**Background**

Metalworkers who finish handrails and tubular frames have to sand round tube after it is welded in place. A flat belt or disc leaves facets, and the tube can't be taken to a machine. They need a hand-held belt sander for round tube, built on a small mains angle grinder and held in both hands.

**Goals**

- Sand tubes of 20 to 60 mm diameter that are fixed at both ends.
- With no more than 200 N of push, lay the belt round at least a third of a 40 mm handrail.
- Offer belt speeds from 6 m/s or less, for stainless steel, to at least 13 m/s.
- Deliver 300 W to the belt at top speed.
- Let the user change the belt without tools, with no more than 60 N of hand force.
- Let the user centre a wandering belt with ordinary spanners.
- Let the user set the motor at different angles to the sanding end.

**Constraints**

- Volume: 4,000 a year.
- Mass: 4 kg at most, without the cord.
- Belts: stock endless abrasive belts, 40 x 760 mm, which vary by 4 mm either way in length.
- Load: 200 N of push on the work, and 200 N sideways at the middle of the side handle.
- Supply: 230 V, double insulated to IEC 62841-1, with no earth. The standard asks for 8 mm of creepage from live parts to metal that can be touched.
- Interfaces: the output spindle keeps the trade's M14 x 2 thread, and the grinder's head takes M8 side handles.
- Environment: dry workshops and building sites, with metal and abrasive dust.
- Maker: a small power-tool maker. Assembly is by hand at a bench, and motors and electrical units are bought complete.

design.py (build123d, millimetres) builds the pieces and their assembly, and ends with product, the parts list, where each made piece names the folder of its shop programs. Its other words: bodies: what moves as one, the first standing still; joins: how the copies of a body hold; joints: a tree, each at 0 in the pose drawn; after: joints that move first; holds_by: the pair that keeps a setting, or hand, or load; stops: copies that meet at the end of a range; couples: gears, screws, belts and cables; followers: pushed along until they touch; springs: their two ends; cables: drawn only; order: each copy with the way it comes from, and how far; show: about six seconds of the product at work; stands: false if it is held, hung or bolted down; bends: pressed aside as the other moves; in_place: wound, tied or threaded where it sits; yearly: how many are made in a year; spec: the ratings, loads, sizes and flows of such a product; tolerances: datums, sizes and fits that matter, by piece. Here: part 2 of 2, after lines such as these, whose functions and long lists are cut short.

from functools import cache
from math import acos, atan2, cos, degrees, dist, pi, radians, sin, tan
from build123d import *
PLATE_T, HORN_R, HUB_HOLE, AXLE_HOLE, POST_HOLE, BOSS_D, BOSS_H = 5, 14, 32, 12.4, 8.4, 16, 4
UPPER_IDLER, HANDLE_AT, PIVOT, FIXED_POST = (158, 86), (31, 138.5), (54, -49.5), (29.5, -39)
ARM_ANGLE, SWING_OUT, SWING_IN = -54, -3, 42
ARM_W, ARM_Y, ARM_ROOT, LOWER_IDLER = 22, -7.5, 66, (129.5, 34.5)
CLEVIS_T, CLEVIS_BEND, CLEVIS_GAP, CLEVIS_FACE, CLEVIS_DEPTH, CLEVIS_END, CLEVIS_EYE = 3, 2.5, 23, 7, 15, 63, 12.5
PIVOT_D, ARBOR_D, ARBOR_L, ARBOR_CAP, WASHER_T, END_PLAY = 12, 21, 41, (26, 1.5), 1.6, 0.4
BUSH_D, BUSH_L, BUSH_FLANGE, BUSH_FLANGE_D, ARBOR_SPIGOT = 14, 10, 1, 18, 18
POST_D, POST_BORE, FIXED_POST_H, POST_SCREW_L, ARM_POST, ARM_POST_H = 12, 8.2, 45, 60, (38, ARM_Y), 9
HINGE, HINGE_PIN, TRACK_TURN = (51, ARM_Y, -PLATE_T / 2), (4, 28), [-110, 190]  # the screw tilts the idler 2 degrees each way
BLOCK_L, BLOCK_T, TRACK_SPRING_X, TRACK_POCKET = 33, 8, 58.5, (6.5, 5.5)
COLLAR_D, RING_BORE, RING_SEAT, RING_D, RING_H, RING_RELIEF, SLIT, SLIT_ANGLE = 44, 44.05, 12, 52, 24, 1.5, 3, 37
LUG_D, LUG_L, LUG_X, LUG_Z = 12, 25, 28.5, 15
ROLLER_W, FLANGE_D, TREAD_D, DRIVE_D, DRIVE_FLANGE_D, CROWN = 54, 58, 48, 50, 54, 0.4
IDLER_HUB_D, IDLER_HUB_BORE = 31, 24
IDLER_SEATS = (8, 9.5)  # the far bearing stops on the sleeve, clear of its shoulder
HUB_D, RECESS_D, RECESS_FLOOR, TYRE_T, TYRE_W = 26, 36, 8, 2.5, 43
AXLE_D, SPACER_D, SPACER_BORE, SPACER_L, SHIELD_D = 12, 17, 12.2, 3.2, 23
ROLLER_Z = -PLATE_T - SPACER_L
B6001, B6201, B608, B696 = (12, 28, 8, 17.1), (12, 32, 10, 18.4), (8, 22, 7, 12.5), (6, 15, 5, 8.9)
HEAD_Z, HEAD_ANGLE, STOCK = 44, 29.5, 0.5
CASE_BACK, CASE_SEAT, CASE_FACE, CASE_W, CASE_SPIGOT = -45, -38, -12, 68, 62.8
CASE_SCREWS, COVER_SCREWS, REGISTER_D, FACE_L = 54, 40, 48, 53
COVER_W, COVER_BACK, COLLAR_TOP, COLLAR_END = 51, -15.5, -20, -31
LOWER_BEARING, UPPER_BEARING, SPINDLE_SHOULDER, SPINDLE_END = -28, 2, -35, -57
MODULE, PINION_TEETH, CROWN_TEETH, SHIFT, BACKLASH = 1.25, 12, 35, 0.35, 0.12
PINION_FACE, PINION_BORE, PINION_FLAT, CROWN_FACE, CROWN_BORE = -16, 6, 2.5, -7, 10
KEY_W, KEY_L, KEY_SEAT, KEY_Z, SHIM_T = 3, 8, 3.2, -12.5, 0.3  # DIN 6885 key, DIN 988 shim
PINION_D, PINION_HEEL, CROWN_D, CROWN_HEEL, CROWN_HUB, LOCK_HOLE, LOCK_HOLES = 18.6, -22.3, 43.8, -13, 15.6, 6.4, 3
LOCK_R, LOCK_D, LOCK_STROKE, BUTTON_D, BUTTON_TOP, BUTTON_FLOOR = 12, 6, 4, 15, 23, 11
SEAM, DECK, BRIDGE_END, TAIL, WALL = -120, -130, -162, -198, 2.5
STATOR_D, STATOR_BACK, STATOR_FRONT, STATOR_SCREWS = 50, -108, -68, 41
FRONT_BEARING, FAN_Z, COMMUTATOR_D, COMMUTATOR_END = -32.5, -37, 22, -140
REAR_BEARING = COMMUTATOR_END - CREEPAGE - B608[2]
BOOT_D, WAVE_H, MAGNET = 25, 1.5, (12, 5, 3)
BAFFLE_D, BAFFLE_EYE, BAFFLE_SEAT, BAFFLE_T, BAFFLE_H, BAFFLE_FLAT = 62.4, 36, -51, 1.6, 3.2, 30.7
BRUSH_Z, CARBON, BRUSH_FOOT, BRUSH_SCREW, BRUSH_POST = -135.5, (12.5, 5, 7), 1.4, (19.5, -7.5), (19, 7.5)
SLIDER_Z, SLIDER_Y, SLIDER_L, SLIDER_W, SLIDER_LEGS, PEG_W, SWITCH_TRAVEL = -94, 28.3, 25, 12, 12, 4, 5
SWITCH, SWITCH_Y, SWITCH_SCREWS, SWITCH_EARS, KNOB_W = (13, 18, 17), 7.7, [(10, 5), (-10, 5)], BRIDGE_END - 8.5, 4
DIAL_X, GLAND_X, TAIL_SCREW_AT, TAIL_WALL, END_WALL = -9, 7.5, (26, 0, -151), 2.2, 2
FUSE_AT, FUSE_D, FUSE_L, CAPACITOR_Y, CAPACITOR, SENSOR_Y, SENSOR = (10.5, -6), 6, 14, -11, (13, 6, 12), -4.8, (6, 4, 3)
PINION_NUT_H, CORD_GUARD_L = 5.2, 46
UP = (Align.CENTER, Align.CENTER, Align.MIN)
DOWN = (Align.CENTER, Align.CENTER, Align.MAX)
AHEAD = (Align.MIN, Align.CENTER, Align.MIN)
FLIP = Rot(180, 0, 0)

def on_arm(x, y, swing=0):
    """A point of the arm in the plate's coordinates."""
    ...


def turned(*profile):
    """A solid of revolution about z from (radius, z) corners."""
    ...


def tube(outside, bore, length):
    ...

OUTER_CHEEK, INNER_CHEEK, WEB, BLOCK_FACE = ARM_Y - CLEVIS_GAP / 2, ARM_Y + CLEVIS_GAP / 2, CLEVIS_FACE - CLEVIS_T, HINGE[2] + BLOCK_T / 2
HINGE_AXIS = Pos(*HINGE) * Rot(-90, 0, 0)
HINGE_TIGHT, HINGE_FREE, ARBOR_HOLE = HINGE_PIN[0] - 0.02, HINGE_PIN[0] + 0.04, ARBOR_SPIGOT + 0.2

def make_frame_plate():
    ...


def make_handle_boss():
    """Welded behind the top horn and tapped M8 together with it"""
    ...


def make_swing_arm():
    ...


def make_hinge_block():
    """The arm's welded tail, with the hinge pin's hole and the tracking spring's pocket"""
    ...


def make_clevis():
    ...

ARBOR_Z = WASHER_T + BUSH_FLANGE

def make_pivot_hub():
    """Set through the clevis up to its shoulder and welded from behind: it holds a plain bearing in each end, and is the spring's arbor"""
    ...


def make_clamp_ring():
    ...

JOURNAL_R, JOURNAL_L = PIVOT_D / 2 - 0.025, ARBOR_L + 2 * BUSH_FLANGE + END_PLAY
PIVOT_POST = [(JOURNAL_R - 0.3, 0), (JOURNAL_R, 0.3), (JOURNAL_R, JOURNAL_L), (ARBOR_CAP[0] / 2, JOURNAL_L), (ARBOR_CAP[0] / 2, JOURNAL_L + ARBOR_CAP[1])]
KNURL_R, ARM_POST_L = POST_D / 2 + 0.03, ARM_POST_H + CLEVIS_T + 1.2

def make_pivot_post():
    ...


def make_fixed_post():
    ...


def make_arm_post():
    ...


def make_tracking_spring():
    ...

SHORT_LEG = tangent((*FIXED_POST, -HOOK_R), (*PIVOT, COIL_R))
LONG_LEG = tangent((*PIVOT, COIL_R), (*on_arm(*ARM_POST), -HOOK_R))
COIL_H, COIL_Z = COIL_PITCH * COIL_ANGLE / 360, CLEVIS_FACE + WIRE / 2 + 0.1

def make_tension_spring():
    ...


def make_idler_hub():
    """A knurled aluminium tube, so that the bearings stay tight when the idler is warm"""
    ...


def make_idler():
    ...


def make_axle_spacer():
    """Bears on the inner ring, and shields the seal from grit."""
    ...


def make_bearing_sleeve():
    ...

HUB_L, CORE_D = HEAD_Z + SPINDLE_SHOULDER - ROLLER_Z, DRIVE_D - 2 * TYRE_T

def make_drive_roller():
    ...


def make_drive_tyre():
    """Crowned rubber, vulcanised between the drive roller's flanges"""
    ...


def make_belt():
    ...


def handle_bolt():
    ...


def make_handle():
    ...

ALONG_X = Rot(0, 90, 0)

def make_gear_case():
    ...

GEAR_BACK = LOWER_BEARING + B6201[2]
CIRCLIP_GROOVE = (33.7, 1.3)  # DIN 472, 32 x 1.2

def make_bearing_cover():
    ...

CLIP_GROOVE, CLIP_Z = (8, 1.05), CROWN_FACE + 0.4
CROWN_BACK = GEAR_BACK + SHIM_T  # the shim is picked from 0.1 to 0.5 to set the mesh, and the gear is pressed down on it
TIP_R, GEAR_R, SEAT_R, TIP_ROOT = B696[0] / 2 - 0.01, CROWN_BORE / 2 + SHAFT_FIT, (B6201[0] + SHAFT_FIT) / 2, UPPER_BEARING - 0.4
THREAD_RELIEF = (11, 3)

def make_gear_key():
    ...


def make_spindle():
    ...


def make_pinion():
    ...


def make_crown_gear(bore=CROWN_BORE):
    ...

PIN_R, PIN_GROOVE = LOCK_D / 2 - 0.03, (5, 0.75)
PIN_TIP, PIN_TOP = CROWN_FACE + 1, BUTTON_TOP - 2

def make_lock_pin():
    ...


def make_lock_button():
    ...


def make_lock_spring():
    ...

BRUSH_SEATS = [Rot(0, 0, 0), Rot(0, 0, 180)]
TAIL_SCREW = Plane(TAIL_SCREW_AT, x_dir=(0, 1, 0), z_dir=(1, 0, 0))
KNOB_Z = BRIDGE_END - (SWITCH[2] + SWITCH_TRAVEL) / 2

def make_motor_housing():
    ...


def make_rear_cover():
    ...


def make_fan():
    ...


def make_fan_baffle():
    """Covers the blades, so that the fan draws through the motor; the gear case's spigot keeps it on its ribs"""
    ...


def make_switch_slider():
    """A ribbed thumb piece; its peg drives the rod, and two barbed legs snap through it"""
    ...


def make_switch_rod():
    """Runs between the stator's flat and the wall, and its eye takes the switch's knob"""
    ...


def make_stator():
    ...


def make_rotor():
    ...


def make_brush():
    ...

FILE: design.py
def make_brush_holder():
    """A brass guide, slit for the spring's finger, on an insulating foot that lies against the bearing bridge."""
    with BuildPart() as part:
        with BuildSketch(Plane.XY.offset(DECK)):
            with Locations((17.5, 0)):
                Rectangle(10, 20)
            Circle(16.05, mode=Mode.SUBTRACT)
            with Locations(BRUSH_SCREW):
                Circle(3.1 / 2, mode=Mode.SUBTRACT)
        extrude(amount=-BRUSH_FOOT)
        with Locations((*BRUSH_POST, DECK)):
            Cylinder(2.2, 8, align=DOWN)
        with Locations((17, 0, BRUSH_Z)):
            Box(9, CARBON[1] + 1.2, 2 * (DECK - BRUSH_FOOT - BRUSH_Z))
            Box(9, CARBON[1] + 0.1, CARBON[2] + 0.1, mode=Mode.SUBTRACT)
            with Locations((2, CARBON[1] / 2)):
                Box(6, 2, 3.4, mode=Mode.SUBTRACT)
    return part.part

def make_brush_spring():
    """Its finger presses the carbon, and is lifted aside to change it."""
    (x, y), end = BRUSH_POST, COMMUTATOR_D / 2 + CARBON[0] - 0.2
    with BuildPart() as part:
        with BuildSketch(Plane.XY.offset(BRUSH_Z)):
            Polygon((x + 2.3, y), (end + 0.4, 2.7), (end, 0), (end + 0.3, 0), (end + 0.7, 2.8), (x + 2.6, y + 0.1), align=None)
            with Locations(BRUSH_POST):
                Circle(2.7)
                Circle(2.2, mode=Mode.SUBTRACT)
        extrude(amount=1.5, both=True)
    return part.part


def make_switch():
    with BuildPart() as part:
        with Locations((0, SWITCH_Y, BRIDGE_END - 0.3)):
            Box(*SWITCH, align=DOWN)
        with BuildSketch(Plane.XY.offset(SWITCH_EARS)):
            SlotCenterPoint((0, SWITCH_SCREWS[0][1]), SWITCH_SCREWS[0], 6.5)
            with Locations(*SWITCH_SCREWS):
                Circle(3.3 / 2, mode=Mode.SUBTRACT)
        extrude(amount=-1.5)
        with Locations((0, SWITCH_Y + SWITCH[1] / 2, KNOB_Z + SWITCH_TRAVEL / 2)):
            Box(KNOB_W + 0.2, 6, KNOB_W + SWITCH_TRAVEL + 1, mode=Mode.SUBTRACT)
            with Locations((0, -2)):
                Box(KNOB_W + 3.2, 2, KNOB_W + SWITCH_TRAVEL + 1, mode=Mode.SUBTRACT)
    return part.part


def make_switch_knob():
    with BuildPart() as part:
        with Locations((0, SWITCH_Y + SWITCH[1] / 2, KNOB_Z)):
            Box(KNOB_W, 5.8, KNOB_W)
            with Locations((0, -2)):  # its carriage, under the switch's lid
                Box(KNOB_W + 3, 1.8, KNOB_W)
    return part.part


def make_speed_controller():
    with BuildPart() as part:
        Box(13, 20, 1.2, align=UP)
        Box(11, 18, 16, align=DOWN)
        with Locations((0, 0, -END_WALL - 0.05)):
            Box(4, 19.4, 2, align=DOWN)
        with Locations((0, 0, -4)):
            Cylinder(8, 3.6, rotation=(0, 90, 0))
    return part.part


def make_fuse():
    return Cylinder(FUSE_D / 2, FUSE_L, align=DOWN)


def make_cord_guard():
    return turned((3.2, 6), (6.5, 6), (6.5, 11), (5.5, 11), (5.5, 14), (4.2, CORD_GUARD_L), (3.2, CORD_GUARD_L))


def make_gland():
    return turned((3.2, -8), (6, -8), (6, 0), (8.4, 0), (8.4, 12), (6.5, 14), (3.2, 14)) - make_cord_guard()


def make_plug():
    """CEE 7/17 two-pin plug."""
    with BuildPart() as part:
        add(turned((0, 0), (5, 0), (7, 16), (18, 26), (18, 42), (0, 42)))
        with Locations((0, 0, 42)), GridLocations(19, 0, 2, 1):
            Cylinder(4.8 / 2, 19, align=UP)
    return part.part


HEXAGON = {6: 10, 8: 13, 12: 18}


def hexagon(d, high):
    flat = HEXAGON[d] / 2
    with BuildPart() as part:
        with BuildSketch():
            RegularPolygon(flat, 6, major_radius=False)
        extrude(amount=high)
        add(turned((0, 0), (flat - 0.1, 0), (flat + 2, 1.4), (flat + 2, high - 1.4), (flat - 0.1, high), (0, high)), mode=Mode.INTERSECT)
    return part.part


def hex_bolt(d, length):
    with BuildPart() as part:
        add(hexagon(d, {8: 5.3, 12: 7.5}[d]))
        Cylinder(d / 2, length, align=DOWN)
    return part.part


def nut(d, high):
    with BuildPart() as part:
        add(hexagon(d, high))
        Hole(d / 2)
    return part.part


def flange_nut():
    """DIN 6923, M12."""
    with BuildPart() as part:
        add(hexagon(AXLE_D, 12))
        add(turned((0, 0), (13, 0), (13, 1.8), (8.5, 3.2), (0, 3.2)))
        Hole(AXLE_D / 2)
    return part.part


def socket_screw(d, length):
    """M4 and M6 have cap heads; M8 has a button head, low enough for the belt to pass over it."""
    head, high, key, dome = {4: (7, 4, 3, 0.3), 6: (10, 6, 5, 0.5), 8: (14, 4.4, 5, 3.8)}[d]
    with BuildPart() as part:
        add(turned((0, -length), (d / 2, -length), (d / 2, 0), (head / 2, 0), (head / 2, high), (0, high)))
        fillet(part.edges().sort_by(Axis.Z)[-1], dome)
        with BuildSketch(Plane.XY.offset(high)):
            RegularPolygon(key / 2, 6, major_radius=False)
        extrude(amount=-0.55 * high, mode=Mode.SUBTRACT)
    return part.part


def tapping_screw(d, length):
    with BuildPart() as part:
        add(turned((0, -length), (0.4, -length), (d / 2, 0.8 * d - length), (d / 2, 0), (0.95 * d, 0), (0.95 * d, 0.48 * d), (0.63 * d, 0.83 * d), (0, 0.83 * d)))
        with BuildSketch(Plane.XZ, Plane.YZ):  # cross recess
            Polygon((-0.15 * d, 0.3 * d), (0.15 * d, 0.3 * d), (0.6 * d, 0.9 * d), (-0.6 * d, 0.9 * d), align=None)
        extrude(amount=0.1 * d, both=True, mode=Mode.SUBTRACT)
    return part.part


def make_hinge_pin():
    with BuildPart() as part:
        Cylinder(HINGE_PIN[0] / 2, HINGE_PIN[1], align=UP)
        chamfer(part.edges().filter_by(GeomType.CIRCLE), 0.4)
    return part.part


def make_pivot_bush():
    with BuildPart() as part:
        Cylinder(BUSH_D / 2 + 0.02, BUSH_L - BUSH_FLANGE, align=UP)
        Cylinder(BUSH_FLANGE_D / 2, BUSH_FLANGE, align=DOWN)
        Hole(PIVOT_D / 2)
    return part.part


def make_circlip():
    return tube(CIRCLIP_GROOVE[0], 28.5, 1.2) - Box(20, 10, 1.2, align=AHEAD)


def rings(bore, outside, width, inner):
    def race(play):
        return tube(inner + 2 * play, bore, width) + Pos(0, 0, width / 3 - play) * tube(inner + 2 + 2 * play, bore, width / 3 + 2 * play)

    return race(0), tube(outside, inner, width) - race(0.04)


# ---- Assembly

FRAME = Pos(0, 0, FLANGE_D / 2 - on_arm(*LOWER_IDLER)[1]) * Rot(90, 0, 0)
ARM = FRAME * Pos(*PIVOT) * Rot(0, 0, ARM_ANGLE)
AXLES = [FRAME * Pos(*UPPER_IDLER), ARM * Pos(*LOWER_IDLER)]
IDLERS = [axle * Pos(0, 0, ROLLER_Z) * FLIP for axle in AXLES]
IDLER_BEARINGS = [idler * Pos(0, 0, z) for idler in IDLERS for z in (0, ROLLER_W - B6001[2])]
HANDLE = FRAME * Pos(*HANDLE_AT, -PLATE_T - BOSS_H) * FLIP * Rot(0, 0, 90)
POST_TOPS = [ARM * Pos(0, 0, WASHER_T + PIVOT_POST[-1][1]), FRAME * Pos(*FIXED_POST, FIXED_POST_H)]
CLAMP = FRAME * Rot(0, 0, SLIT_ANGLE)
PINCH = CLAMP * Pos(LUG_X, 0, LUG_Z) * Rot(-90, 0, 0)
HEAD = FRAME * Pos(0, 0, HEAD_Z) * Rot(0, 0, HEAD_ANGLE)
LOCK = HEAD * Pos(0, -LOCK_R)
MOTOR = HEAD * ALONG_X
PLUG = Pos(-300, 30, 18) * Rot(0, 0, 140) * ALONG_X


def square(pitch, z):
    return [Pos(0, 0, z) * place for place in GridLocations(pitch, pitch, 2, 2)]


def at(place, *point):
    return list((place * Pos(*point)).position)


def way(place, *direction):
    return list((place * Pos(*direction)).position - place.position)


if __name__ == "__main__":
    idler, hub, spacer, sleeve, washer = make_idler(), make_idler_hub(), make_axle_spacer(), make_bearing_sleeve(), tube(16, 8.4, WASHER_T)
    idler_rings, lower_rings, upper_rings, rotor_rings = [rings(*size) for size in (B6001, B6201, B696, B608)]
    assembly = Compound(children=[
        FRAME * make_frame_plate(),  # Frame plate
        CLAMP * make_clamp_ring(),  # Clamp ring
        HANDLE * FLIP * make_handle_boss(),  # Handle boss
        PINCH * Pos(0, 0, LUG_L / 2) * socket_screw(6, 25),  # Pinch screw, thread lock
        ARM * make_swing_arm(),  # Swing arm
        ARM * make_hinge_block(),  # Hinge block
        ARM * HINGE_AXIS * Pos(0, 0, -HINGE_PIN[1] / 2) * make_hinge_pin(),  # Hinge pin
        ARM * make_clevis(),  # Clevis
        ARM * Pos(0, 0, ARBOR_Z) * make_pivot_hub(),  # Pivot hub
        *[ARM * Pos(0, 0, ARBOR_Z) * end * make_pivot_bush() for end in (Pos(), Pos(0, 0, ARBOR_L) * FLIP)],  # Pivot bush
        ARM * washer,  # Thrust washer
        ARM * Pos(0, 0, WASHER_T) * make_pivot_post(),  # Pivot post
        ARM * Pos(0, 0, -PLATE_T) * FLIP * socket_screw(8, POST_SCREW_L),  # Pivot screw
        FRAME * Pos(*PIVOT, COIL_Z) * make_tension_spring(),  # Tension spring
        FRAME * Pos(*FIXED_POST) * make_fixed_post(),  # Fixed post
        FRAME * Pos(*FIXED_POST, -PLATE_T) * FLIP * washer,  # Fixed post washer
        FRAME * Pos(*FIXED_POST, -PLATE_T - WASHER_T) * FLIP * socket_screw(8, POST_SCREW_L),  # Fixed post screw
        *[place * nut(8, 6.8) for place in POST_TOPS],  # Post nut, thread lock
        ARM * Pos(*ARM_POST, CLEVIS_FACE + ARM_POST_H) * FLIP * make_arm_post(),  # Arm post
        ARM * Pos(*ARM_POST, BLOCK_FACE + 20) * hex_bolt(8, 20),  # Tracking screw
        ARM * Pos(*ARM_POST, CLEVIS_FACE + ARM_POST_H) * nut(8, 4),  # Tracking lock nut
        ARM * Pos(TRACK_SPRING_X, ARM_Y, BLOCK_FACE - TRACK_POCKET[1]) * make_tracking_spring(),  # Tracking spring
        *[place * idler for place in IDLERS],  # Idler
        *[place * hub for place in IDLERS],  # Idler hub
        *[place * idler_rings[0] for place in IDLER_BEARINGS],  # Idler bearing inner

        *[place * idler_rings[1] for place in IDLER_BEARINGS],  # Idler bearing outer
        *[place * Pos(0, 0, B6001[2]) * sleeve for place in IDLERS],  # Bearing sleeve
        *[place * end * spacer for place in IDLERS for end in (FLIP, Pos(0, 0, ROLLER_W))],  # Axle spacer
        *[place * Pos(0, 0, ROLLER_W + SPACER_L) * tube(24, 13, 2.5) for place in IDLERS],  # Axle washer
        *[place * Pos(0, 0, ROLLER_W + SPACER_L + 2.5) * hex_bolt(AXLE_D, 80) for place in IDLERS],  # Axle bolt
        *[place * flange_nut() for place in AXLES],  # Axle nut
        FRAME * Pos(0, 0, ROLLER_Z) * FLIP * make_drive_roller(),  # Drive roller
        FRAME * Pos(0, 0, ROLLER_Z) * FLIP * make_drive_tyre(),  # Drive tyre
        FRAME * Pos(0, 0, ROLLER_Z - ROLLER_W / 2) * make_belt(),  # Belt
        HANDLE * make_handle(),  # Handle
        HANDLE * handle_bolt(),  # Handle bolt
        HEAD * make_gear_case(),  # Gear case
        HEAD * make_bearing_cover(),  # Bearing cover
        *[HEAD * place * FLIP * socket_screw(4, 10) for place in square(COVER_SCREWS, COVER_BACK)],  # Cover screw, thread lock
        HEAD * make_spindle(),  # Spindle
        HEAD * Pos(0, 0, LOWER_BEARING) * lower_rings[0],  # Spindle bearing inner
        HEAD * Pos(0, 0, LOWER_BEARING) * lower_rings[1],  # Spindle bearing outer
        HEAD * Pos(0, 0, GEAR_BACK) * make_circlip(),  # Bearing circlip
        HEAD * Pos(0, 0, UPPER_BEARING) * upper_rings[0],  # Top bearing inner
        HEAD * Pos(0, 0, UPPER_BEARING) * upper_rings[1],  # Top bearing outer
        HEAD * make_crown_gear(),  # Crown gear
        HEAD * make_gear_key(),  # Gear key
        HEAD * Pos(0, 0, GEAR_BACK) * tube(16, CROWN_BORE + 0.1, SHIM_T),  # Gear shim
        HEAD * Pos(0, 0, CLIP_Z) * tube(16, 8, 1),  # Gear clip
        LOCK * make_lock_pin(),  # Lock pin
        LOCK * make_lock_button(),  # Lock button
        LOCK * Pos(0, 0, BUTTON_FLOOR) * make_lock_spring(),  # Lock spring
        LOCK * Pos(0, 0, UPPER_BEARING - 0.7) * tube(11, 5, 0.7),  # Lock clip
        MOTOR * make_motor_housing(),  # Motor housing
        *[MOTOR * place * tapping_screw(3.9, 19) for place in square(CASE_SCREWS, CASE_SEAT)],  # Case screw
        MOTOR * make_stator(),  # Stator
        *[MOTOR * Pos(side * STATOR_SCREWS / 2, 0, STATOR_FRONT) * tapping_screw(3.9, 50) for side in (1, -1)],  # Stator screw
        MOTOR * make_rotor(),  # Rotor
        *[MOTOR * Pos(0, 0, z) * rotor_rings[0] for z in (FRONT_BEARING, REAR_BEARING)],  # Rotor bearing inner
        *[MOTOR * Pos(0, 0, z) * rotor_rings[1] for z in (FRONT_BEARING, REAR_BEARING)],  # Rotor bearing outer
        MOTOR * Pos(0, 0, REAR_BEARING - WAVE_H) * tube(21.8, 17, WAVE_H),  # Wave washer
        MOTOR * Pos(0, 0, REAR_BEARING - WAVE_H) * tube(BOOT_D + 0.2, B608[1] - 0.2, B608[2] + WAVE_H),  # Rubber sleeve
        MOTOR * Pos(0, 0, REAR_BEARING - MAGNET[2]) * tube(*MAGNET),  # Tacho magnet
        MOTOR * Pos(0, 0, FAN_Z) * make_fan(),  # Fan
        MOTOR * Pos(0, 0, BAFFLE_SEAT) * make_fan_baffle(),  # Fan baffle
        MOTOR * make_pinion(),  # Pinion
        MOTOR * Pos(0, 0, PINION_FACE) * nut(6, PINION_NUT_H),  # Pinion nut, thread lock
        *[MOTOR * seat * make_brush() for seat in BRUSH_SEATS],  # Brush
        *[MOTOR * seat * make_brush_holder() for seat in BRUSH_SEATS],  # Brush holder
        *[MOTOR * seat * make_brush_spring() for seat in BRUSH_SEATS],  # Brush spring
        *[MOTOR * seat * Pos(*BRUSH_SCREW, DECK - BRUSH_FOOT) * FLIP * tapping_screw(2.9, 9.5) for seat in BRUSH_SEATS],  # Brush screw
        MOTOR * Pos(*FUSE_AT, BRIDGE_END) * make_fuse(),  # Fuse
        MOTOR * Pos(0, CAPACITOR_Y, BRIDGE_END) * Box(*CAPACITOR, align=DOWN),  # Suppression capacitor
        MOTOR * Pos(0, SENSOR_Y, BRIDGE_END) * Box(*SENSOR, align=DOWN),  # Tacho pick-up
        MOTOR * make_rear_cover(),  # Rear cover
        MOTOR * TAIL_SCREW.location * tapping_screw(3.5, 9.5),  # Rear cover screw
        MOTOR * make_switch(),  # Switch
        MOTOR * make_switch_knob(),  # Switch knob
        *[MOTOR * Pos(*xy, SWITCH_EARS - 1.5) * FLIP * tapping_screw(2.9, 9.5) for xy in SWITCH_SCREWS],  # Switch screw
        MOTOR * make_switch_rod(),  # Switch rod
        MOTOR * make_switch_slider(),  # Switch slider
        MOTOR * Pos(DIAL_X, 0, TAIL) * FLIP * make_speed_controller(),  # Speed controller
        MOTOR * Pos(GLAND_X, 0, TAIL) * FLIP * make_gland(),  # Cord gland
        MOTOR * Pos(GLAND_X, 0, TAIL) * FLIP * make_cord_guard(),  # Cord guard
        MOTOR * Pos(GLAND_X, 0, TAIL + END_WALL) * Rot(0, 0, 30) * nut(12, 6),  # Gland nut
        PLUG * make_plug(),  # Plug
    ])

STEEL, BAR, NYLON, ALLOY = "structural steel S355", "free-cutting steel 11SMnPb30", "PA6-GF30", "aluminium A380"
MADE = {
    (STEEL, "black paint"): ["Frame plate", "Handle boss", "Swing arm", "Hinge block", "Clevis", "Pivot hub"],
    ("cast steel", "black paint"): ["Clamp ring"],
    (BAR, "brass"): ["Pivot post", "Fixed post", "Arm post"],
    (BAR, "zinc steel"): ["Axle spacer", "Bearing sleeve"],
    ("spring steel", "blackened steel"): ["Tension spring", "Tracking spring", "Lock spring"],
    (NYLON, "black plastic"): ["Idler", "Handle", "Fan"],
    ("PA6", "black plastic"): ["Lock button", "Switch slider"],
    (NYLON + " V0", "#2b7486 plastic"): ["Motor housing"],
    (NYLON + " V0", "black plastic"): ["Rear cover", "Fan baffle", "Switch rod"],
    ("aluminium 6061-T6", "black anodised"): ["Drive roller"],
    ("aluminium 6061-T6", "aluminium"): ["Idler hub"],
    ("rubber NBR", "black rubber"): ["Drive tyre"],
    (ALLOY, "aluminium"): ["Gear case", "Bearing cover"],
    ("alloy steel 42CrMo4", "blackened steel"): ["Spindle", "Lock pin"],
    ("sintered steel", "steel"): ["Crown gear", "Pinion"],
}
BOUGHT = {
    "Pinch screw, thread lock": "ISO4762 M6x25", "Pivot screw": f"ISO7380 M8x{POST_SCREW_L}", "Fixed post screw": f"ISO7380 M8x{POST_SCREW_L}",
    "Fixed post washer": "ISO7089 M8", "Post nut, thread lock": "ISO4032 M8", "Thrust washer": "ISO7089 M8",
    "Tracking screw": "ISO4017 M8x20", "Tracking lock nut": "ISO4035 M8", "Hinge pin": "ISO2338 4x28",
    "Handle bolt": "ISO4017 M8x20", "Axle bolt": "ISO4017 M12x80", "Axle washer": "ISO7089 M12",
    "Cover screw, thread lock": "ISO4762 M4x10", "Gear clip": "DIN6799 8", "Lock clip": "DIN6799 5", "Pinion nut, thread lock": "ISO4032 M6",
    "Case screw": "TAPPING 3.9x19", "Stator screw": "TAPPING 3.9x50", "Rear cover screw": "TAPPING 3.5x9.5",
    "Brush screw": "TAPPING 2.9x9.5", "Switch screw": "TAPPING 2.9x9.5", "Gland nut": "ISO4035 M12x1.5",
    **{f"{name} bearing {ring}": f"BEARING {size}-2RS" for ring in ("inner", "outer")
       for name, size in (("Idler", 6001), ("Spindle", 6201), ("Top", 696), ("Rotor", 608))},
}
MOTOR_SET = "universal motor 230 V 800 W at 17000 rpm, double insulated: stator, and armature with sleeved shaft and knurled fan seat"
BRUSH_SET = "brush holder with scroll spring 2 N and plug-in carbon 5 x 7 x 12.5"
SWITCH_SET = "snap-action slide switch 250 V 8 A with two detents, 5 mm travel"
GLAND_SET = "cord grip gland M12 x 1.5 with rubber bend guard"
PIECES = {
    **{name: {"folder": name.lower().replace(" ", "_"), "material": material, "finish": finish}
       for (material, finish), names in MADE.items() for name in names},
    **{name: {"bought": size} for name, size in BOUGHT.items()},
    "Belt": {"bought": "abrasive cloth belt 40 x 760", "material": "fabric", "finish": "#7b3838 paint", "inside": "#e8e4dc paint", "grams": 25},
    "Axle nut": {"bought": "serrated flange lock nut DIN 6923 M12", "material": "steel", "finish": "zinc steel", "grams": 20,
                 "threads": [{"male": False, "d": AXLE_D, "pitch": 1.75, "from": [0, 0, 0], "to": [0, 0, 12]}]},
    "Bearing circlip": {"bought": "internal circlip DIN 472 32 x 1.2", "material": "spring steel", "finish": "blackened steel", "grams": 2, "flexible": True},
    "Wave washer": {"bought": "wave washer for bearing 608, 0.3 strip, 2.8 high when free, 60 N at 1.5", "material": "spring steel",
                    "finish": "blackened steel", "grams": 0.4},
    "Stator": {"bought": MOTOR_SET, "material": "steel", "finish": "steel", "grams": 400},
    "Rotor": {"bought": MOTOR_SET, "material": "steel", "finish": "copper", "grams": 380,
              "threads": [{"male": True, "d": 6, "pitch": 1, "from": [0, 0, PINION_FACE + PINION_NUT_H], "to": [0, 0, PINION_FACE - 2]}]},
    "Brush": {"bought": BRUSH_SET, "material": "carbon", "finish": "dark grey plastic", "grams": 1},
    "Brush holder": {"bought": BRUSH_SET, "material": "brass", "finish": "brass", "grams": 3},
    "Brush spring": {"bought": BRUSH_SET, "material": "stainless spring steel 301", "finish": "steel", "grams": 0.3, "flexible": True},
    "Switch": {"bought": SWITCH_SET, "material": "PA6", "finish": "black plastic", "grams": 8},
    "Switch knob": {"bought": SWITCH_SET, "material": "PA6", "finish": "black plastic", "grams": 0.2},
    "Rubber sleeve": {"bought": "rubber sleeve for a motor's rear bearing, 21.8 x 25.2 x 8.5, 80 Shore A", "material": "rubber NBR", "finish": "black rubber",
                      "grams": 1.3},
    "Tacho magnet": {"bought": "plastic-bonded tacho ring magnet 12 x 5 x 3, 4 poles", "material": "PA6", "finish": "black plastic", "grams": 1},
    "Tacho pick-up": {"bought": "potted tacho coil with flying leads", "material": "PBT-GF30", "finish": "black plastic", "grams": 0.3},
    "Pivot bush": {"bought": "flanged plain bush 12 x 14 x 10, bronze with PTFE lining", "material": "phosphor bronze", "finish": "brass", "grams": 4},
    "Gear key": {"bought": "parallel key DIN 6885 A 3 x 3 x 8", "material": "steel", "finish": "steel", "grams": 0.5},
    "Gear shim": {"bought": "shim ring DIN 988 10 x 16 x 0.3", "material": "steel", "finish": "steel", "grams": 0.3},
    "Fuse": {"bought": "pigtail fuse T 6.3 A 250 V in an insulating sleeve", "material": "PVC", "finish": "black plastic", "grams": 1},
    "Suppression capacitor": {"bought": "X2 capacitor 0.1 uF 275 V with flying leads", "material": "PBT-GF30", "finish": "yellow plastic", "grams": 2},
    "Speed controller": {"bought": "snap-in constant-speed module 230 V 6 A, 5600 to 16700 rpm, with thumbwheel, tacho input, overload cut-out and restart guard",
                         "material": "PA6", "finish": "black plastic", "grams": 15},
    "Cord guard": {"bought": GLAND_SET, "material": "rubber CR", "finish": "black rubber", "grams": 3},
    "Cord gland": {"bought": GLAND_SET, "material": "PA6", "finish": "black plastic", "grams": 6,
                   "threads": [{"male": True, "d": 12, "pitch": 1.5, "from": [0, 0, 0], "to": [0, 0, -8]}]},
    "Plug": {"bought": "mains plug CEE 7/17 250 V 16 A on rubber cord 2 x 0.75", "material": "PVC", "finish": "black plastic", "grams": 40},
}
for name in ("Case screw", "Pinch screw, thread lock", "Rear cover screw"):
    PIECES[name]["finish"] = "blackened steel"
for name in ("Pivot screw", "Fixed post screw", "Cover screw, thread lock"):
    PIECES[name]["finish"] = "zinc steel"
PIECES["Spindle"]["threads"] = [{"male": True, "d": 14, "pitch": 2, "from": [0, 0, SPINDLE_END], "to": [0, 0, SPINDLE_SHOULDER - THREAD_RELIEF[1]]}]
PIECES["Arm post"]["threads"] = [{"male": False, "d": 8, "pitch": 1.25, "from": [0, 0, 0], "to": [0, 0, ARM_POST_L]}]
PIECES["Drive roller"]["threads"] = [{"male": False, "d": 14, "pitch": 2, "from": [0, 0, -HUB_L], "to": [0, 0, RECESS_FLOOR]}]

FRONT, BACK, NOSE, REAR = way(FRAME, 0, 0, 1), way(FRAME, 0, 0, -1), way(MOTOR, 0, 0, 1), way(MOTOR, 0, 0, -1)


def copies(name, *numbers):
    return [f"{name}-{n}" for n in numbers]


def bearing(name, n=1):
    return [f"{name} bearing inner-{n}", f"{name} bearing outer-{n}"]


def put(what, side=None, travel=60):
    return {"put": [what] if isinstance(what, str) else what, **({"from": side, "travel": travel} if side else {})}


def moulded_on(name, insert, skin, side):
    # The skin is injected round its insert in the mould, and isn't pushed on
    return {"group": name, "steps": [put(insert), put(skin, side)]}


def idler_group(n):
    return {"group": f"idler {n}", "steps": [put(f"@spool {n}"), put(bearing("Idler", 2 * n - 1), FRONT), put(f"Bearing sleeve-{n}", BACK),
                                             put(bearing("Idler", 2 * n), BACK), put(f"Axle spacer-{2 * n}", BACK), put(f"Axle washer-{n}", BACK),
                                             put(f"Axle bolt-{n}", BACK, 90), put(f"Axle spacer-{2 * n - 1}", FRONT)]}


FUSE_END, SWITCH_END, DIAL_END, CORD_END, COIL_END = BRIDGE_END - FUSE_L, BRIDGE_END - SWITCH[2] - 0.3, TAIL + 16, TAIL + 9, STATOR_BACK - 12


def lead(colour, *points):
    return {"d": 1.8, "finish": f"{colour} plastic", "through": [["frame", at(MOTOR, *point)] for point in points]}


def fit(point, size, **more):
    return {"at": list(point), "size": size, **more}


def level(point, within):
    return {"at": list(point), "place": within}


def fits(datums, *features):
    return {"general": "ISO 2768-mK", "datums": [list(point) for point in datums], "features": list(features)}


product = {
    "name": "Hand-held tube belt sander on an angle grinder",
    "yearly": 4000,
    "pieces": PIECES,
    "bodies": {
        "frame": ["Frame plate-1"],
        "rotor": ["Rotor-1", "Fan-1", "Tacho magnet-1", "Pinion-1", "Pinion nut, thread lock-1", *copies("Rotor bearing inner", 1, 2)],
        "spindle": ["Spindle-1", "Crown gear-1", "Gear key-1", "Gear shim-1", "Gear clip-1", "Spindle bearing inner-1", "Top bearing inner-1",
                    "Drive roller-1", "Drive tyre-1"],
        "lock": ["Lock pin-1", "Lock button-1", "Lock clip-1"],
        "slider": ["Switch slider-1", "Switch rod-1", "Switch knob-1"],
        "clevis": ["Clevis-1", "Pivot hub-1", *copies("Pivot bush", 1, 2), "Arm post-1"],
        "tracking screw": ["Tracking screw-1"],
        "lock nut": ["Tracking lock nut-1"],
        "arm": ["Swing arm-1", "Hinge block-1", "Hinge pin-1", "Axle bolt-2", "Axle washer-2", "Axle nut-2", "Bearing sleeve-2",
                *copies("Axle spacer", 3, 4), *copies("Idler bearing inner", 3, 4)],
        "upper idler": ["Idler-1", "Idler hub-1", *copies("Idler bearing outer", 1, 2)],
        "lower idler": ["Idler-2", "Idler hub-2", *copies("Idler bearing outer", 3, 4)],
    },
    "joins": [
        # MIG fillet welds
        ["Clamp ring-1", "Frame plate-1", "weld"], ["Handle boss-1", "Frame plate-1", "weld"],
        ["Hinge block-1", "Swing arm-1", "weld"], ["Pivot hub-1", "Clevis-1", "weld"],
        ["Arm post-1", "Clevis-1", "press"], ["Hinge pin-1", "Hinge block-1", "press"], *[[copy, "Pivot hub-1", "press"] for copy in copies("Pivot bush", 1, 2)],
        # With its pinch screw slack the frame turns on the collar; it is listed as set, with 4.5 N m on the screw
        ["Clamp ring-1", "Bearing cover-1", "clamp"],
        ["Handle-1", "Handle bolt-1", "overmould"], ["Drive tyre-1", "Drive roller-1", "overmould"], ["Lock button-1", "Lock pin-1", "overmould"],
        *[[f"Idler-{n}", f"Idler hub-{n}", "overmould"] for n in (1, 2)],
        *[[f"Idler bearing outer-{n}", f"Idler hub-{(n + 1) // 2}", "press"] for n in (1, 2, 3, 4)],
        ["Spindle bearing outer-1", "Bearing cover-1", "press"], ["Spindle bearing inner-1", "Spindle-1", "press"],
        ["Top bearing outer-1", "Gear case-1", "press"], ["Bearing circlip-1", "Bearing cover-1", "snap"], ["Crown gear-1", "Spindle-1", "press"],
        *[[copy, "Rotor-1", "press"] for copy in ("Fan-1", "Tacho magnet-1", *copies("Rotor bearing inner", 1, 2))],
        ["Rubber sleeve-1", "Motor housing-1", "press"],
        ["Switch slider-1", "Switch rod-1", "snap"], ["Speed controller-1", "Rear cover-1", "snap"],
        *[[copy, "Motor housing-1", "glue"] for copy in ("Fuse-1", "Suppression capacitor-1", "Tacho pick-up-1")],  # a bed of silicone
    ],
    "joints": [
        {"name": "motor", "type": "hinge", "on": "frame", "moves": "rotor", "at": at(MOTOR, 0, 0, FRONT_BEARING), "axis": NOSE},
        {"name": "spindle", "type": "hinge", "on": "frame", "moves": "spindle", "at": at(HEAD, 0, 0, GEAR_BACK), "axis": BACK},
        {"name": "lock", "type": "slide", "on": "frame", "moves": "lock", "at": at(LOCK, 0, 0, BUTTON_FLOOR), "axis": BACK, "range": [0, LOCK_STROKE]},
        {"name": "switch", "type": "slide", "on": "frame", "moves": "slider", "at": at(MOTOR, 0, SLIDER_Y, SLIDER_Z), "axis": NOSE, "range": [0, SWITCH_TRAVEL],
         "holds_by": ["Switch knob-1", "Switch-1"]},
        {"name": "swing", "type": "hinge", "on": "frame", "moves": "clevis", "at": at(ARM, 0, 0, 0), "axis": FRONT, "range": [SWING_OUT, SWING_IN]},
        {"name": "tracking", "type": "screw", "on": "clevis", "moves": "tracking screw", "at": at(ARM, *ARM_POST, CLEVIS_FACE), "axis": FRONT, "pitch": 1.25,
         "range": TRACK_TURN, "after": {"lock nut": 300}, "holds_by": ["Tracking lock nut-1", "Arm post-1"]},
        {"name": "lock nut", "type": "screw", "on": "tracking screw", "moves": "lock nut", "at": at(ARM, *ARM_POST, CLEVIS_FACE + ARM_POST_H), "axis": FRONT,
         "pitch": 1.25, "range": [0, 430]},
        {"name": "tilt", "type": "hinge", "on": "clevis", "moves": "arm", "at": at(ARM, *HINGE), "axis": way(ARM, 0, 1, 0), "range": [-3.5, 3.5]},
        {"name": "upper idler", "type": "hinge", "on": "frame", "moves": "upper idler", "at": at(IDLERS[0], 0, 0, 0), "axis": BACK},
        {"name": "lower idler", "type": "hinge", "on": "arm", "moves": "lower idler", "at": at(IDLERS[1], 0, 0, 0), "axis": BACK},
    ],
    "stops": [
        *[{"joint": "swing", "at": end, "between": ["Clevis-1", "Frame plate-1"]} for end in (SWING_OUT, SWING_IN)],
        *[{"joint": "switch", "at": end, "between": ["Switch slider-1", "Motor housing-1"]} for end in (0, SWITCH_TRAVEL)],
        {"joint": "lock", "at": 0, "between": ["Lock clip-1", "Gear case-1"]},
        {"joint": "lock", "at": LOCK_STROKE, "between": ["Lock button-1", "Gear case-1"]},
    ],
    "couples": [
        {"follows": "spindle", "drive": "motor", "ratio": PINION_TEETH / CROWN_TEETH, "between": ["Crown gear-1", "Pinion-1"]},
        {"follows": "upper idler", "drive": "spindle", "between": ["Idler-1", "Drive tyre-1"], "belt": "Belt-1"},
        {"follows": "lower idler", "drive": "spindle", "between": ["Idler-2", "Drive tyre-1"], "belt": "Belt-1"},
    ],
    # The belt's pull and the tracking spring both keep the arm's tail on the screw
    "followers": [{"joint": "tilt", "between": ["Hinge block-1", "Tracking screw-1"], "toward": 1}],
    "bends": [["Belt-1", copy] for copy in ("Idler-2", "Idler hub-2", "Bearing sleeve-2", "Axle bolt-2", *bearing("Idler", 3), *bearing("Idler", 4))],

    "springs": [
        {"copy": "Tension spring-1", "from": ["frame", at(FRAME, SHORT_LEG[0].X, SHORT_LEG[0].Y, COIL_Z + COIL_H)],
         "to": ["clevis", at(FRAME, LONG_LEG[1].X, LONG_LEG[1].Y, COIL_Z)]},
        {"copy": "Tracking spring-1", "from": ["arm", at(ARM, TRACK_SPRING_X, ARM_Y, BLOCK_FACE - TRACK_POCKET[1])],
         "to": ["clevis", at(ARM, TRACK_SPRING_X, ARM_Y, WEB)]},
        {"copy": "Lock spring-1", "from": ["frame", at(LOCK, 0, 0, BUTTON_FLOOR)], "to": ["lock", at(LOCK, 0, 0, PIN_TOP)]},
    ],
    "cables": [
        # Two-core cord, with no earth: armature and housing insulate twice
        {"d": 6.3, "finish": "black rubber", "through": [["frame", at(PLUG, 0, 0, 0), way(PLUG, 0, 0, -1)],
                                                         ["frame", at(MOTOR, GLAND_X, 0, TAIL - CORD_GUARD_L), NOSE],
                                                         ["frame", at(MOTOR, GLAND_X, 0, CORD_END), NOSE]]},
        # Live core, fuse, switch, speed controller, field coil, brush; then brush, field coil, speed controller, neutral core
        lead("brown", (GLAND_X, -1.5, CORD_END), (11, -5, CORD_END + 6), (FUSE_AT[0] + 1.5, FUSE_AT[1], FUSE_END)),
        lead("brown", (FUSE_AT[0] - 1.5, FUSE_AT[1], FUSE_END), (8, -2, SWITCH_END - 3), (3, 4, SWITCH_END - 3), (3, 8, SWITCH_END)),
        lead("brown", (-1, 12, SWITCH_END), (-5, 12, SWITCH_END - 2.5), (-10, 10, DIAL_END + 3), (-11, 7, DIAL_END)),
        *[lead(colour, (-12, 3 * side, DIAL_END), (-15, 9 * side, DIAL_END + 8), (-12.5, 15 * side, -152), (-12.5, 15 * side, DECK), (-9, 16 * side, COIL_END))
          for colour, side in (("black", 1), ("blue", -1))],
        *[lead("black", (9 * side, 16 * side, COIL_END), (10.5 * side, 16 * side, DECK), (14 * side, 13 * side, -141), (19 * side, 5 * side, -142),
               (19 * side, 0, -139.6)) for side in (1, -1)],
        lead("blue", (-6, -6, DIAL_END), (-3, -5, DIAL_END + 2), (2, -2, DIAL_END - 2), (GLAND_X - 1.5, 0, CORD_END)),
        # The capacitor lies across the supply, behind the switch
        lead("brown", (-5, CAPACITOR_Y, BRIDGE_END - CAPACITOR[2]), (-9, -3, DIAL_END + 4), (-11, 7, DIAL_END)),
        lead("blue", (5, CAPACITOR_Y, BRIDGE_END - CAPACITOR[2]), (0, -9, DIAL_END + 4), (-6, -6, DIAL_END)),
        # The tacho pick-up tells the controller the rotor's speed
        *[lead("grey", (x, SENSOR_Y, BRIDGE_END - SENSOR[2]), (x - 2, SENSOR_Y, DIAL_END + 6), (x - 7, -2.5, DIAL_END)) for x in (-1.5, 1.5)],
    ],
    "order": [
        {"group": "frame", "steps": [put("Frame plate-1"), put("Clamp ring-1", FRONT), put("Handle boss-1", BACK)]},
        {"group": "arm", "steps": [put("Swing arm-1"), put("Hinge block-1", way(ARM, -1, 0, 0))]},
        {"group": "clevis", "steps": [put("Clevis-1"), put("Pivot hub-1", FRONT)]},
        {"group": "tensioner", "steps": [put("@clevis"), put(["Pivot bush-1", "Arm post-1", "Tracking spring-1"], BACK), put("Pivot bush-2", FRONT),
                                         put("@arm", BACK), put("Hinge pin-1", way(ARM, 0, 1, 0))]},
        *[moulded_on(f"spool {n}", f"Idler hub-{n}", f"Idler-{n}", BACK) for n in (1, 2)], idler_group(1), idler_group(2),
        moulded_on("handle", "Handle bolt-1", "Handle-1", BACK), moulded_on("roller", "Drive roller-1", "Drive tyre-1", BACK),
        moulded_on("button", "Lock pin-1", "Lock button-1", FRONT),
        {"group": "housing", "steps": [put("Motor housing-1"), put("Rubber sleeve-1", NOSE, 120), put("Wave washer-1", NOSE, 120),
                                       put("Switch rod-1", REAR, 110), put("Switch slider-1", way(MOTOR, 0, 1, 0)),
                                       {"put": ["Switch-1", "Switch knob-1"], "path": [way(MOTOR, 0, -4, 0), way(MOTOR, 0, 0, -30)]},
                                       put([*copies("Switch screw", 1, 2), "Fuse-1", "Suppression capacitor-1", "Tacho pick-up-1"], REAR)]},
        # The stator is screwed in before the rotor enters; as one bought unit they are listed together
        {"group": "motor", "steps": [put(["Stator-1", "Rotor-1"]), put(bearing("Rotor", 2), REAR), put("Tacho magnet-1", REAR), put("@housing", REAR, 120),
                                     put(copies("Stator screw", 1, 2), NOSE, 90), put("Fan baffle-1", NOSE), put("Fan-1", NOSE), put(bearing("Rotor"), NOSE),
                                     put("Pinion-1", NOSE), put("Pinion nut, thread lock-1", NOSE)]},
        {"group": "spindle", "steps": [put("Bearing cover-1"), put(bearing("Spindle"), FRONT), put("Bearing circlip-1", FRONT),
                                       put("Spindle-1", BACK), put("Gear shim-1", FRONT), {"put": ["Gear key-1"], "path": [way(HEAD, 4, 0, 0), way(HEAD, 0, 0, 40)]},
                                       put("Crown gear-1", FRONT), put("Gear clip-1", way(HEAD, -1, 0, 0))]},
        {"group": "tail", "steps": [put("Rear cover-1"), put(["Cord gland-1", "Cord guard-1"], REAR), put("Gland nut-1", NOSE, 100),
                                    put("Speed controller-1", REAR)]},
        {"group": "grinder", "steps": [
            put("Gear case-1"), put(bearing("Top"), BACK), put("Lock spring-1", FRONT), put("@button", FRONT),
            {"put": ["Lock clip-1"], "path": [way(HEAD, -7, 0, 0), way(HEAD, 0, 0, -50)]},
            put("@motor", REAR), put(copies("Case screw", 1, 2, 3, 4), NOSE, 25),
            put("@spindle", BACK), put(copies("Cover screw, thread lock", 1, 2, 3, 4), BACK),
            *[put([f"Brush holder-{n}", f"Brush-{n}", f"Brush spring-{n}"], way(MOTOR * seat, 1, 0, 0), 20) for n, seat in enumerate(BRUSH_SEATS, 1)],
            put(copies("Brush screw", 1, 2), REAR),
            put("@tail", REAR), put("Rear cover screw-1", way(MOTOR, 1, 0, 0))]},
        put("@frame"), put("Thrust washer-1", FRONT), put("@tensioner", FRONT),
        # The spring goes on slack, and its long leg is levered behind the arm post afterwards
        put("Tension spring-1", FRONT), put("Pivot post-1", FRONT), put("Fixed post washer-1", BACK), put(["Pivot screw-1", "Fixed post screw-1"], BACK),
        put("Fixed post-1", FRONT), put([*copies("Post nut, thread lock", 1, 2), "Tracking lock nut-1"], FRONT), put("Tracking screw-1", FRONT),
        put("@idler 1", BACK), put("@idler 2", BACK), put(copies("Axle nut", 1, 2), FRONT),
        put("@grinder", FRONT), put("Pinch screw, thread lock-1", way(PINCH, 0, 0, 1)), put("@roller", BACK), put("@handle", BACK),
        {"put": ["Belt-1"], "in_place": "wound"},  # it is endless, and is laid over the flanges with the arm pushed in
        put("Plug-1", REAR),  # it comes moulded on the cord, which is wired before the rear cover goes on
    ],
    "show": [
        {"move": {"lock": LOCK_STROKE}, "seconds": 0.4}, {"move": {"lock": 0}, "seconds": 0.4},
        {"move": {"swing": 6}, "seconds": 0.8}, {"move": {"swing": 0}, "seconds": 0.6},
        {"move": {"switch": SWITCH_TRAVEL}, "seconds": 0.3}, {"move": {"motor": 4200}, "seconds": 3.5, "steady": True}, {"move": {"switch": 0}, "seconds": 0.3},
    ],
    "stands": False,
    "tolerances": {
        "Spindle": fits([(10, 0, SPINDLE_SHOULDER), (SEAT_R, 0, LOWER_BEARING + 5)], fit((SEAT_R, 0, LOWER_BEARING + 5), "js5", ra=0.4),
                        fit((TIP_R, 0, UPPER_BEARING + 2), "js6", position=0.02, ra=0.4), fit((-GEAR_R, 0, CROWN_HEEL), "js5", position=0.02, ra=0.4),
                        level((4.5, 0, CLIP_Z), 0.05)),
        "Bearing cover": fits([(COVER_W / 2 - 1.5, 12, CASE_FACE), (REGISTER_D / 2 - 0.02, 0, CASE_FACE + 1)],
                              fit((REGISTER_D / 2 - 0.02, 0, CASE_FACE + 1), "js7"), fit((COLLAR_D / 2, 0, COLLAR_END + 5), "h8", position=0.1),
                              fit((0, 0, LOWER_BEARING + 5), "JS6", position=0.03, ra=0.8), level((15, 0, LOWER_BEARING), 0.04)),
        "Gear case": fits([(COVER_SCREWS / 2 + 3, 14, CASE_FACE), (0, 0, CASE_FACE + 1)], fit((0, 0, CASE_FACE + 1), "H8"),
                          fit((0, 0, UPPER_BEARING + 2), "JS6", position=0.03, ra=0.8), fit((FRONT_BEARING + 3, 0, 0), "H7", position=0.06, ra=0.8),
                          fit((0, -LOCK_R, BUTTON_FLOOR - 4), "H7", position=0.1), level((FRONT_BEARING + B608[2], 0, 10.5), 0.05),
                          fit((CASE_BACK - 1, 0, CASE_SPIGOT / 2), "js9", position=0.08)),
        "Idler hub": fits([(IDLER_HUB_BORE / 2 + 1, 0, IDLER_SEATS[0]), (0, 0, 4)], fit((0, 0, 4), "JS6", ra=0.8),
                          fit((0, 0, ROLLER_W - 4), "JS6", position=0.04, ra=0.8), level((IDLER_HUB_BORE / 2 + 1, 0, ROLLER_W - IDLER_SEATS[1]), 0.2)),
        "Motor housing": fits([(CASE_W / 2 - 1, 10, CASE_BACK)], fit((0, 0, REAR_BEARING + 3), [-0.08, 0.08], position=0.3)),
        "Crown gear": fits([(-6.5, 0, CROWN_BACK), (0, 0, CROWN_HEEL)], fit((0, 0, CROWN_HEEL), "JS6", ra=0.8), level((-6.5, 0, CROWN_FACE), 0.1)),
        "Pinion": fits([(-4.5, 0, FRONT_BEARING + B608[2]), (0, 0, PINION_HEEL)], fit((0, 0, PINION_HEEL), [-0.04, 0.04]), level((-4.5, 0, PINION_FACE), 0.1)),
        "Lock pin": fits([(PIN_R - 0.2, 0, UPPER_BEARING), (PIN_R, 0, BUTTON_FLOOR)], fit((PIN_R, 0, BUTTON_FLOOR), "js7", ra=0.4)),
        "Clamp ring": fits([(1 - RING_D / 2, 0, RING_H), (0, 0, RING_H - 5)], fit((0, 0, RING_H - 5), "JS8")),
        "Clevis": fits([(25, ARM_Y, CLEVIS_FACE), (HINGE[0], INNER_CHEEK + 1, HINGE[2])], fit((*ARM_POST, WEB + 1), "H8"),
                       *[fit((HINGE[0] + HINGE_FREE / 2, y, HINGE[2]), "H8") for y in (INNER_CHEEK + 1, OUTER_CHEEK - 1)]),
        "Hinge block": fits([(*ARM_POST, BLOCK_FACE), HINGE], fit(HINGE, "H7")),
        "Pivot hub": fits([(ARBOR_SPIGOT / 2 - 1, 0, 0), (0, 0, 5)], fit((0, 0, 5), "H7", d=BUSH_D), level((ARBOR_D / 2 - 1, 0, ARBOR_L), 0.1)),
        "Pivot post": fits([(JOURNAL_R, 0, PIVOT_POST[-1][1]), (JOURNAL_R, 0, 5)], fit((JOURNAL_R, 0, 5), "js7", ra=0.8),
                           level((ARBOR_D / 2, 0, JOURNAL_L), 0.05), level((JOURNAL_R - 1, 0, 0), 0.1)),
    },
    # 5,600 to 16,700 rpm at the rotor give 5 to 15 m/s at the belt. The spring holds the lower idler against the belt with 63 N. The work swings the
    # arm in and tightens the belt: at 53 N of feed the tyre pulls 30 N before it slips; 200 N of hand force on the work puts 300 N on an idler.
    "spec": {"volts": 230, "watts": 800, "ip": 20, "rpm": 16700, "mates": [["Spindle-1", "M14"], ["Gear case-1", "M8"]],
             "loads": [{"on": "Handle-1", "newtons": 200, "way": [1, 0, 0]}, {"on": "Idler-1", "newtons": 300, "way": [-0.5, 0, -0.87]}]},
}
